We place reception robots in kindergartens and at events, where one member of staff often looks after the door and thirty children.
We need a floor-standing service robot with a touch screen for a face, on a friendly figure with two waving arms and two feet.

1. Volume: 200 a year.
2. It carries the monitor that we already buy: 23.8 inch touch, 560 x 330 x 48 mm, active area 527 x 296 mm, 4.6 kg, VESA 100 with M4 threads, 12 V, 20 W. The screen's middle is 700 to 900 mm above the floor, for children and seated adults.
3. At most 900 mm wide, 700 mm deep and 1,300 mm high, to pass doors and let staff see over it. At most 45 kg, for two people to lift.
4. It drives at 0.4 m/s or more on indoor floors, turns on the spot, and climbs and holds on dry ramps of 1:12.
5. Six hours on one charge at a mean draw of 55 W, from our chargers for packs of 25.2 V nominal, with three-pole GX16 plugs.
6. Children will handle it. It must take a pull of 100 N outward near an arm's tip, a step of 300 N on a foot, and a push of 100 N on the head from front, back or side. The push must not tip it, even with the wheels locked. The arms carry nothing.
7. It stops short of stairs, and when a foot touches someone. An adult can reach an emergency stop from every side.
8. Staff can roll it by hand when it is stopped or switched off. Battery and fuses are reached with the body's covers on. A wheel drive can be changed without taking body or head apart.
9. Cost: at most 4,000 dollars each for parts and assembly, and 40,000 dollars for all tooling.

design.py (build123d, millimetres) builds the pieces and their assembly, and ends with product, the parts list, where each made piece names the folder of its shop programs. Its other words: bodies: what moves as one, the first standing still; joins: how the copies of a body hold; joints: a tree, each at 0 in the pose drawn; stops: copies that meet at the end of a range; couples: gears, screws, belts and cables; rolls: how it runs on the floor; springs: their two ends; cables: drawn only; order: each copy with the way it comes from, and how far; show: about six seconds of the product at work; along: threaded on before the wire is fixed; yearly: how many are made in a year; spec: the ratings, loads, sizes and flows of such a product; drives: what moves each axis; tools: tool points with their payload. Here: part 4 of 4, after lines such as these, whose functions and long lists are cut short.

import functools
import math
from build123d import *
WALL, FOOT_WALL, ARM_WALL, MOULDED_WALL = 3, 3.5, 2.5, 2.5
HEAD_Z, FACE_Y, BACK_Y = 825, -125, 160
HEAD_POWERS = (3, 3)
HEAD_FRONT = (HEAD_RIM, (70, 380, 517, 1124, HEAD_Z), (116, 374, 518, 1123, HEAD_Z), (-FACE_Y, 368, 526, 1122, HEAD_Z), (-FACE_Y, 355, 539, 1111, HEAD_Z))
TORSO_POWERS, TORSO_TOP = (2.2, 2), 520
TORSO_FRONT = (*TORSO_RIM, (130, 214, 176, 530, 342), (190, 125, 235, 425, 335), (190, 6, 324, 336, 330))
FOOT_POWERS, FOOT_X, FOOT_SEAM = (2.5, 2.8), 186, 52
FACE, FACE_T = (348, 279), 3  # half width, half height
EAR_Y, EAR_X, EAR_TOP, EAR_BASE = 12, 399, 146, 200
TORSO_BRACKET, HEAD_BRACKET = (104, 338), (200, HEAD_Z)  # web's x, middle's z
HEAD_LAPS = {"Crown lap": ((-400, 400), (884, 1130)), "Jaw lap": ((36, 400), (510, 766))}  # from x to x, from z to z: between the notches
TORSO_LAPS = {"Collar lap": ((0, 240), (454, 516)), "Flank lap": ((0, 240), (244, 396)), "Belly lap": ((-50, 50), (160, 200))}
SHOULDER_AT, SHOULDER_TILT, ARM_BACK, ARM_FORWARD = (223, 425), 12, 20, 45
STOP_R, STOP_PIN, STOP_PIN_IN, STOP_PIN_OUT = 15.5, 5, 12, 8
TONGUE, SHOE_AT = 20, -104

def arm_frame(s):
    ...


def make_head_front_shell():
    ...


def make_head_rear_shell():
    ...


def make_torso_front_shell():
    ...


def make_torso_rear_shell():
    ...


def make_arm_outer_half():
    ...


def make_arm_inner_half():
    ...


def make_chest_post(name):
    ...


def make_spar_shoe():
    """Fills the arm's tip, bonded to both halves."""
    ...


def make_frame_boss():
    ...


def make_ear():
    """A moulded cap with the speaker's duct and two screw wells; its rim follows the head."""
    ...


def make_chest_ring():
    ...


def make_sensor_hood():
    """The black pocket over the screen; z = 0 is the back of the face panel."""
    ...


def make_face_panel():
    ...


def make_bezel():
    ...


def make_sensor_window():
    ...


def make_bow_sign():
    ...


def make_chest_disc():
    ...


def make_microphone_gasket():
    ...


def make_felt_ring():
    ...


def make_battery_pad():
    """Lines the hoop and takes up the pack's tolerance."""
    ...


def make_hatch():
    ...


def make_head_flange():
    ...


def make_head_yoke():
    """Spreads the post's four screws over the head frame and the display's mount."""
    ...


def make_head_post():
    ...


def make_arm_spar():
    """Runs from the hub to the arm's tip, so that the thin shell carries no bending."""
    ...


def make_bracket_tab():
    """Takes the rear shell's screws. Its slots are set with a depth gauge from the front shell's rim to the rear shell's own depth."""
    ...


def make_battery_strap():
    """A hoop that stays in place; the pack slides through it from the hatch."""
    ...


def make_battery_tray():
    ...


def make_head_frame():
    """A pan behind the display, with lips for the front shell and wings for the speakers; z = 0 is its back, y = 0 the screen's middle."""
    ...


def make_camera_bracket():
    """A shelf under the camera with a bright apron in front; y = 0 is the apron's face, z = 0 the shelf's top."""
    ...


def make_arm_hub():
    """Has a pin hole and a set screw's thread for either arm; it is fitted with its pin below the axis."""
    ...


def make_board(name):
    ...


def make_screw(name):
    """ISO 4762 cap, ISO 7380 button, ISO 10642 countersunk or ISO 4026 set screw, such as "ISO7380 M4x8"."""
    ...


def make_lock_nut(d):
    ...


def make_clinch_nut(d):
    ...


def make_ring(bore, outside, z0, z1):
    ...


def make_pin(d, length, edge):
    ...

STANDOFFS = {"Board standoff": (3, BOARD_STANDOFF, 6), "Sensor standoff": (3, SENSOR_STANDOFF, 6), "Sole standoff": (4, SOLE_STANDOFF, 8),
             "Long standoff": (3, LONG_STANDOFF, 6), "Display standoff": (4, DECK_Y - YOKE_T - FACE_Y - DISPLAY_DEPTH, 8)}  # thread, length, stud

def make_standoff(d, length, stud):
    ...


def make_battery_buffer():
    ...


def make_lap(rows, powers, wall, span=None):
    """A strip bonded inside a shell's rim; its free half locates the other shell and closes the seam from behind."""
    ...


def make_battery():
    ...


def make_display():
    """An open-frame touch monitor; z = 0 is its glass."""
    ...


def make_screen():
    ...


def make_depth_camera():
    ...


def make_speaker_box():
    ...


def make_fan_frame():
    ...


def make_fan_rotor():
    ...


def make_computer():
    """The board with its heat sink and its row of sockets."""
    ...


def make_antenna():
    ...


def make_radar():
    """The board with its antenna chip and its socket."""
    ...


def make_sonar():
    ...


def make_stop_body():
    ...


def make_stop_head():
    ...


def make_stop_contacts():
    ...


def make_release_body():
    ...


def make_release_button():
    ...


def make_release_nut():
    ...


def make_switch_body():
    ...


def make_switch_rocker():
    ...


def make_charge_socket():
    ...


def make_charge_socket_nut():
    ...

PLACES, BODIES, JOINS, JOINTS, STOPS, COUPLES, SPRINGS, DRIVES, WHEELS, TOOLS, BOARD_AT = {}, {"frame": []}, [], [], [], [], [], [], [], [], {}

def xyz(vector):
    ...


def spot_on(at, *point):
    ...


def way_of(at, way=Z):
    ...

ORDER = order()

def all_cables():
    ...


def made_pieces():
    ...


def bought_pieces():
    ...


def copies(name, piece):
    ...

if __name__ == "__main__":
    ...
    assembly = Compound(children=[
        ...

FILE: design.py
        *copies("Bracket tab", make_bracket_tab()),  # Bracket tab
        *copies("Button screw M4x10", make_screw("ISO7380 M4x10")),  # Button screw M4x10
        *copies("Power board", make_board("Power board")),  # Power board
        *copies("Motion board", make_board("Motion board")),  # Motion board
        *copies("Radar", make_radar()),  # Radar
        *copies("Long standoff", make_standoff(*STANDOFFS["Long standoff"])),  # Long standoff
        *copies("Battery strap", make_battery_strap()),  # Battery strap
        *copies("Battery pad", make_battery_pad()),  # Battery pad
        *copies("Cap screw M5x10", make_screw("ISO4762 M5x10")),  # Cap screw M5x10
        *copies("Battery tray", make_battery_tray()),  # Battery tray
        *copies("Head flange", make_head_flange()),  # Head flange
        *copies("Head post", make_head_post()),  # Head post
        *copies("Head front shell", make_head_front_shell()),  # Head front shell
        *copies("Microphone gasket", make_microphone_gasket()),  # Microphone gasket
        *copies("Face panel", make_face_panel()),  # Face panel
        *copies("Frame boss", make_frame_boss()),  # Frame boss
        *copies("Crown lap", make_lap(HEAD_FRONT, HEAD_POWERS, WALL, HEAD_LAPS["Crown lap"])),  # Crown lap
        *copies("Jaw lap", make_lap(HEAD_FRONT, HEAD_POWERS, WALL, HEAD_LAPS["Jaw lap"])),  # Jaw lap
        *copies("Microphone board", make_board("Microphone board")),  # Microphone board
        *copies("Antenna", make_antenna()),  # Antenna
        *copies("Bezel", make_bezel()),  # Bezel
        *copies("Sensor hood", make_sensor_hood()),  # Sensor hood
        *copies("Camera bracket", make_camera_bracket()),  # Camera bracket
        *copies("Clinch nut M3", make_clinch_nut(3)),  # Clinch nut M3
        *copies("Depth camera", make_depth_camera()),  # Depth camera
        *copies("Sensor window", make_sensor_window()),  # Sensor window
        *copies("Head frame", make_head_frame()),  # Head frame
        *copies("Head yoke", make_head_yoke()),  # Head yoke
        *copies("Speaker box", make_speaker_box()),  # Speaker box
        *copies("Display", make_display()),  # Display
        *copies("Screen", make_screen()),  # Screen
        *copies("Display standoff", make_standoff(*STANDOFFS["Display standoff"])),  # Display standoff
        *copies("Computer", make_computer()),  # Computer
        *copies("Audio board", make_board("Audio board")),  # Audio board
        *copies("Button screw M4x12", make_screw("ISO7380 M4x12")),  # Button screw M4x12
        *copies("Fan frame", make_fan_frame()),  # Fan frame
        *copies("Fan rotor", make_fan_rotor()),  # Fan rotor
        *copies("Lock nut M4", make_lock_nut(4)),  # Lock nut M4
        *copies("Head rear shell", make_head_rear_shell()),  # Head rear shell
        *copies("Ear", make_ear()),  # Ear
        *copies("Countersunk screw M4x16", make_screw("ISO10642 M4x16")),  # Countersunk screw M4x16
        *copies("Bow sign", make_bow_sign()),  # Bow sign
        *copies("Torso front shell", make_torso_front_shell()),  # Torso front shell
        *copies("Chest ring", make_chest_ring()),  # Chest ring
        *copies("Chest disc", make_chest_disc()),  # Chest disc
        *copies("Chest post left", make_chest_post("Chest post left")),  # Chest post left
        *copies("Chest post right", make_chest_post("Chest post right")),  # Chest post right
        *copies("Belly post left", make_chest_post("Belly post left")),  # Belly post left
        *copies("Belly post right", make_chest_post("Belly post right")),  # Belly post right
        *copies("Collar lap", make_lap(TORSO_FRONT, TORSO_POWERS, WALL, TORSO_LAPS["Collar lap"])),  # Collar lap
        *copies("Flank lap", make_lap(TORSO_FRONT, TORSO_POWERS, WALL, TORSO_LAPS["Flank lap"])),  # Flank lap
        *copies("Belly lap", make_lap(TORSO_FRONT, TORSO_POWERS, WALL, TORSO_LAPS["Belly lap"])),  # Belly lap
        *copies("Key board", make_board("Key board")),  # Key board
        *copies("Arm hub", make_arm_hub()),  # Arm hub
        *copies("Stop pin", make_pin(STOP_PIN, STOP_PIN_IN + STOP_PIN_OUT, 0.5)),  # Stop pin
        *copies("Arm inner half", make_arm_inner_half()),  # Arm inner half
        *copies("Arm outer half", make_arm_outer_half()),  # Arm outer half
        *copies("Spar shoe", make_spar_shoe()),  # Spar shoe
        *copies("Felt ring", make_felt_ring()),  # Felt ring
        *copies("Arm spar", make_arm_spar()),  # Arm spar
        *copies("Button screw M4x16", make_screw("ISO7380 M4x16")),  # Button screw M4x16
        *copies("Set screw M5x16", make_screw("ISO4026 M5x16")),  # Set screw M5x16
        *copies("Torso rear shell", make_torso_rear_shell()),  # Torso rear shell
        *copies("Sonar", make_sonar()),  # Sonar
        *copies("Battery", make_battery()),  # Battery
        *copies("Hatch", make_hatch()),  # Hatch
        *copies("Stop button body", make_stop_body()),  # Stop button body
        *copies("Stop button head", make_stop_head()),  # Stop button head
        *copies("Main switch body", make_switch_body()),  # Main switch body
        *copies("Main switch rocker", make_switch_rocker()),  # Main switch rocker
        *copies("Stop button nut", make_ring(22, 29, 0, 6)),  # Stop button nut
        *copies("Stop button contacts", make_stop_contacts()),  # Stop button contacts
        *copies("Release body", make_release_body()),  # Release body
        *copies("Release button", make_release_button()),  # Release button
        *copies("Release nut", make_release_nut()),  # Release nut
        *copies("Charge socket", make_charge_socket()),  # Charge socket
        *copies("Charge socket nut", make_charge_socket_nut()),  # Charge socket nut
        *copies("Battery buffer", make_battery_buffer()),  # Battery buffer
    ])

product = {
    "name": "Xiaoha screen-faced education and reception robot",
    "yearly": 200,
    "pieces": made_pieces() | bought_pieces(),
    "bodies": BODIES,
    "joins": JOINS,
    "joints": JOINTS,
    "stops": STOPS,
    "couples": COUPLES,
    "springs": SPRINGS,
    "drives": DRIVES,
    "tools": TOOLS,
    "rolls": {"along": [0, -1, 0], "wheels": WHEELS},
    # Rails. Battery 25.2 V, 15 A fuse and main switch; the charge socket feeds the pack through a 5 A fuse. All fuses are blades on the power board, behind the hatch.
    #   Drive rail 25.2 V, 9.5 A (15 A for moments), behind a relay and a soft-start transistor in series, and clamped: two wheel drivers (3.8 A and a 7.5 A fuse each)
    #   and the 12 V, 3 A servo converter.
    #   Head rail 25.2 V, 2.8 A at most, on a 5 A fuse, up the mast to the audio board, which makes 12 V, twice 3 A, for display, computer, amplifier and fan.
    #   Logic rail 5 V, 1 A, from the power board to the motion board and its sensors; each wheel driver makes its own 5 V.
    #   Stop loop 25.2 V, 0.5 A, on a 2 A fuse: the relay's coil and both brakes.
    #   Release line 25.2 V, 0.45 A, from the pack ahead of the main switch, on a 2 A fuse of its own, through the release button.
    # Stop button, yellow cable of six cores: one contact breaks the stop loop, the other the transistor's gate, and two cores go on to the release button.
    #   The motion board reads the drive rail and proves each contact at start-up.
    # Wheel motors: three-phase bridge on the wheel driver, motor cable; Hall sensors and encoder: the driver's inputs, encoder cable.
    # Brakes: third core of the wheel feed, the driver's output, brake cable. They close without power. The release line, the fourth core, opens them without controller or drive rail,
    #   so that the robot rolls by hand when stopped, switched off or shut down on a low pack. With no pack in it, it slides backward with under 80 N.
    # Cliff sensors: two inputs of each wheel driver, one cable up the mast. From 0.47 m/s it stops in 62 on a dry floor and in 150 on wet tile, and it reverses at 0.2 m/s.
    # Side sonar and safety edge: inputs of their foot's driver, which brakes at once if the edge is pressed or its lead is broken. Near people it creeps at 0.1 m/s, and stops in 5.
    # Wheel drivers: CAN from the motion board, bus cable.
    # Shoulder servos: PWM and 12 V from the motion board; angle boards, radar, sonars and chest key: its inputs, one cable each. A jolt or a rise in wheel current stops the robot too.
    # Fan and speakers: the audio board. Display, touch, camera, microphones, antennas: the computer. On each board, sockets of one kind carry the same supply on the same pins.
    "cables": all_cables(),
    "order": ORDER,
    "show": [{"move": {"roll": 400}, "seconds": 2},
             {"move": {"left shoulder": ARM_FORWARD, "right shoulder": -ARM_BACK}, "light": True, "seconds": 1},
             {"move": {"left shoulder": -ARM_BACK, "right shoulder": ARM_FORWARD}, "seconds": 1.2},
             {"move": {"left shoulder": 0, "right shoulder": 0}, "seconds": 0.8},
             {"move": {"roll": 0}, "seconds": 2}],
    "spec": {"grams": 35000, "volts": 25.2, "watts": 55, "run_hours": 6, "mates": [["Display-1", "VESA 100"]],
             # A child pulls an arm outward, pushes the head from the front, from behind and from the side, and steps on a foot.
             "loads": [{"on": "Arm outer half-1", "newtons": 100, "way": xyz(way_of(arm_frame(1))), "at": xyz(spot_on(arm_frame(1), 0, SHOE_AT - 10, 20))},
                       {"on": "Head front shell-1", "newtons": 100, "way": [0, 1, 0], "at": [FACE[0], FACE_Y, HEAD_Z]},
                       {"on": "Head rear shell-1", "newtons": 100, "way": [0, -1, 0], "at": [HEAD_BRACKET[0], BACK_Y, HEAD_Z]},
                       {"on": "Ear-1", "newtons": 100, "way": [-1, 0, 0], "at": [EAR_X, EAR_Y, HEAD_Z]},
                       {"on": "Left foot dome-1", "newtons": 300, "way": [0, 0, -1], "at": [FOOT_X, -170, 165]}]},
}
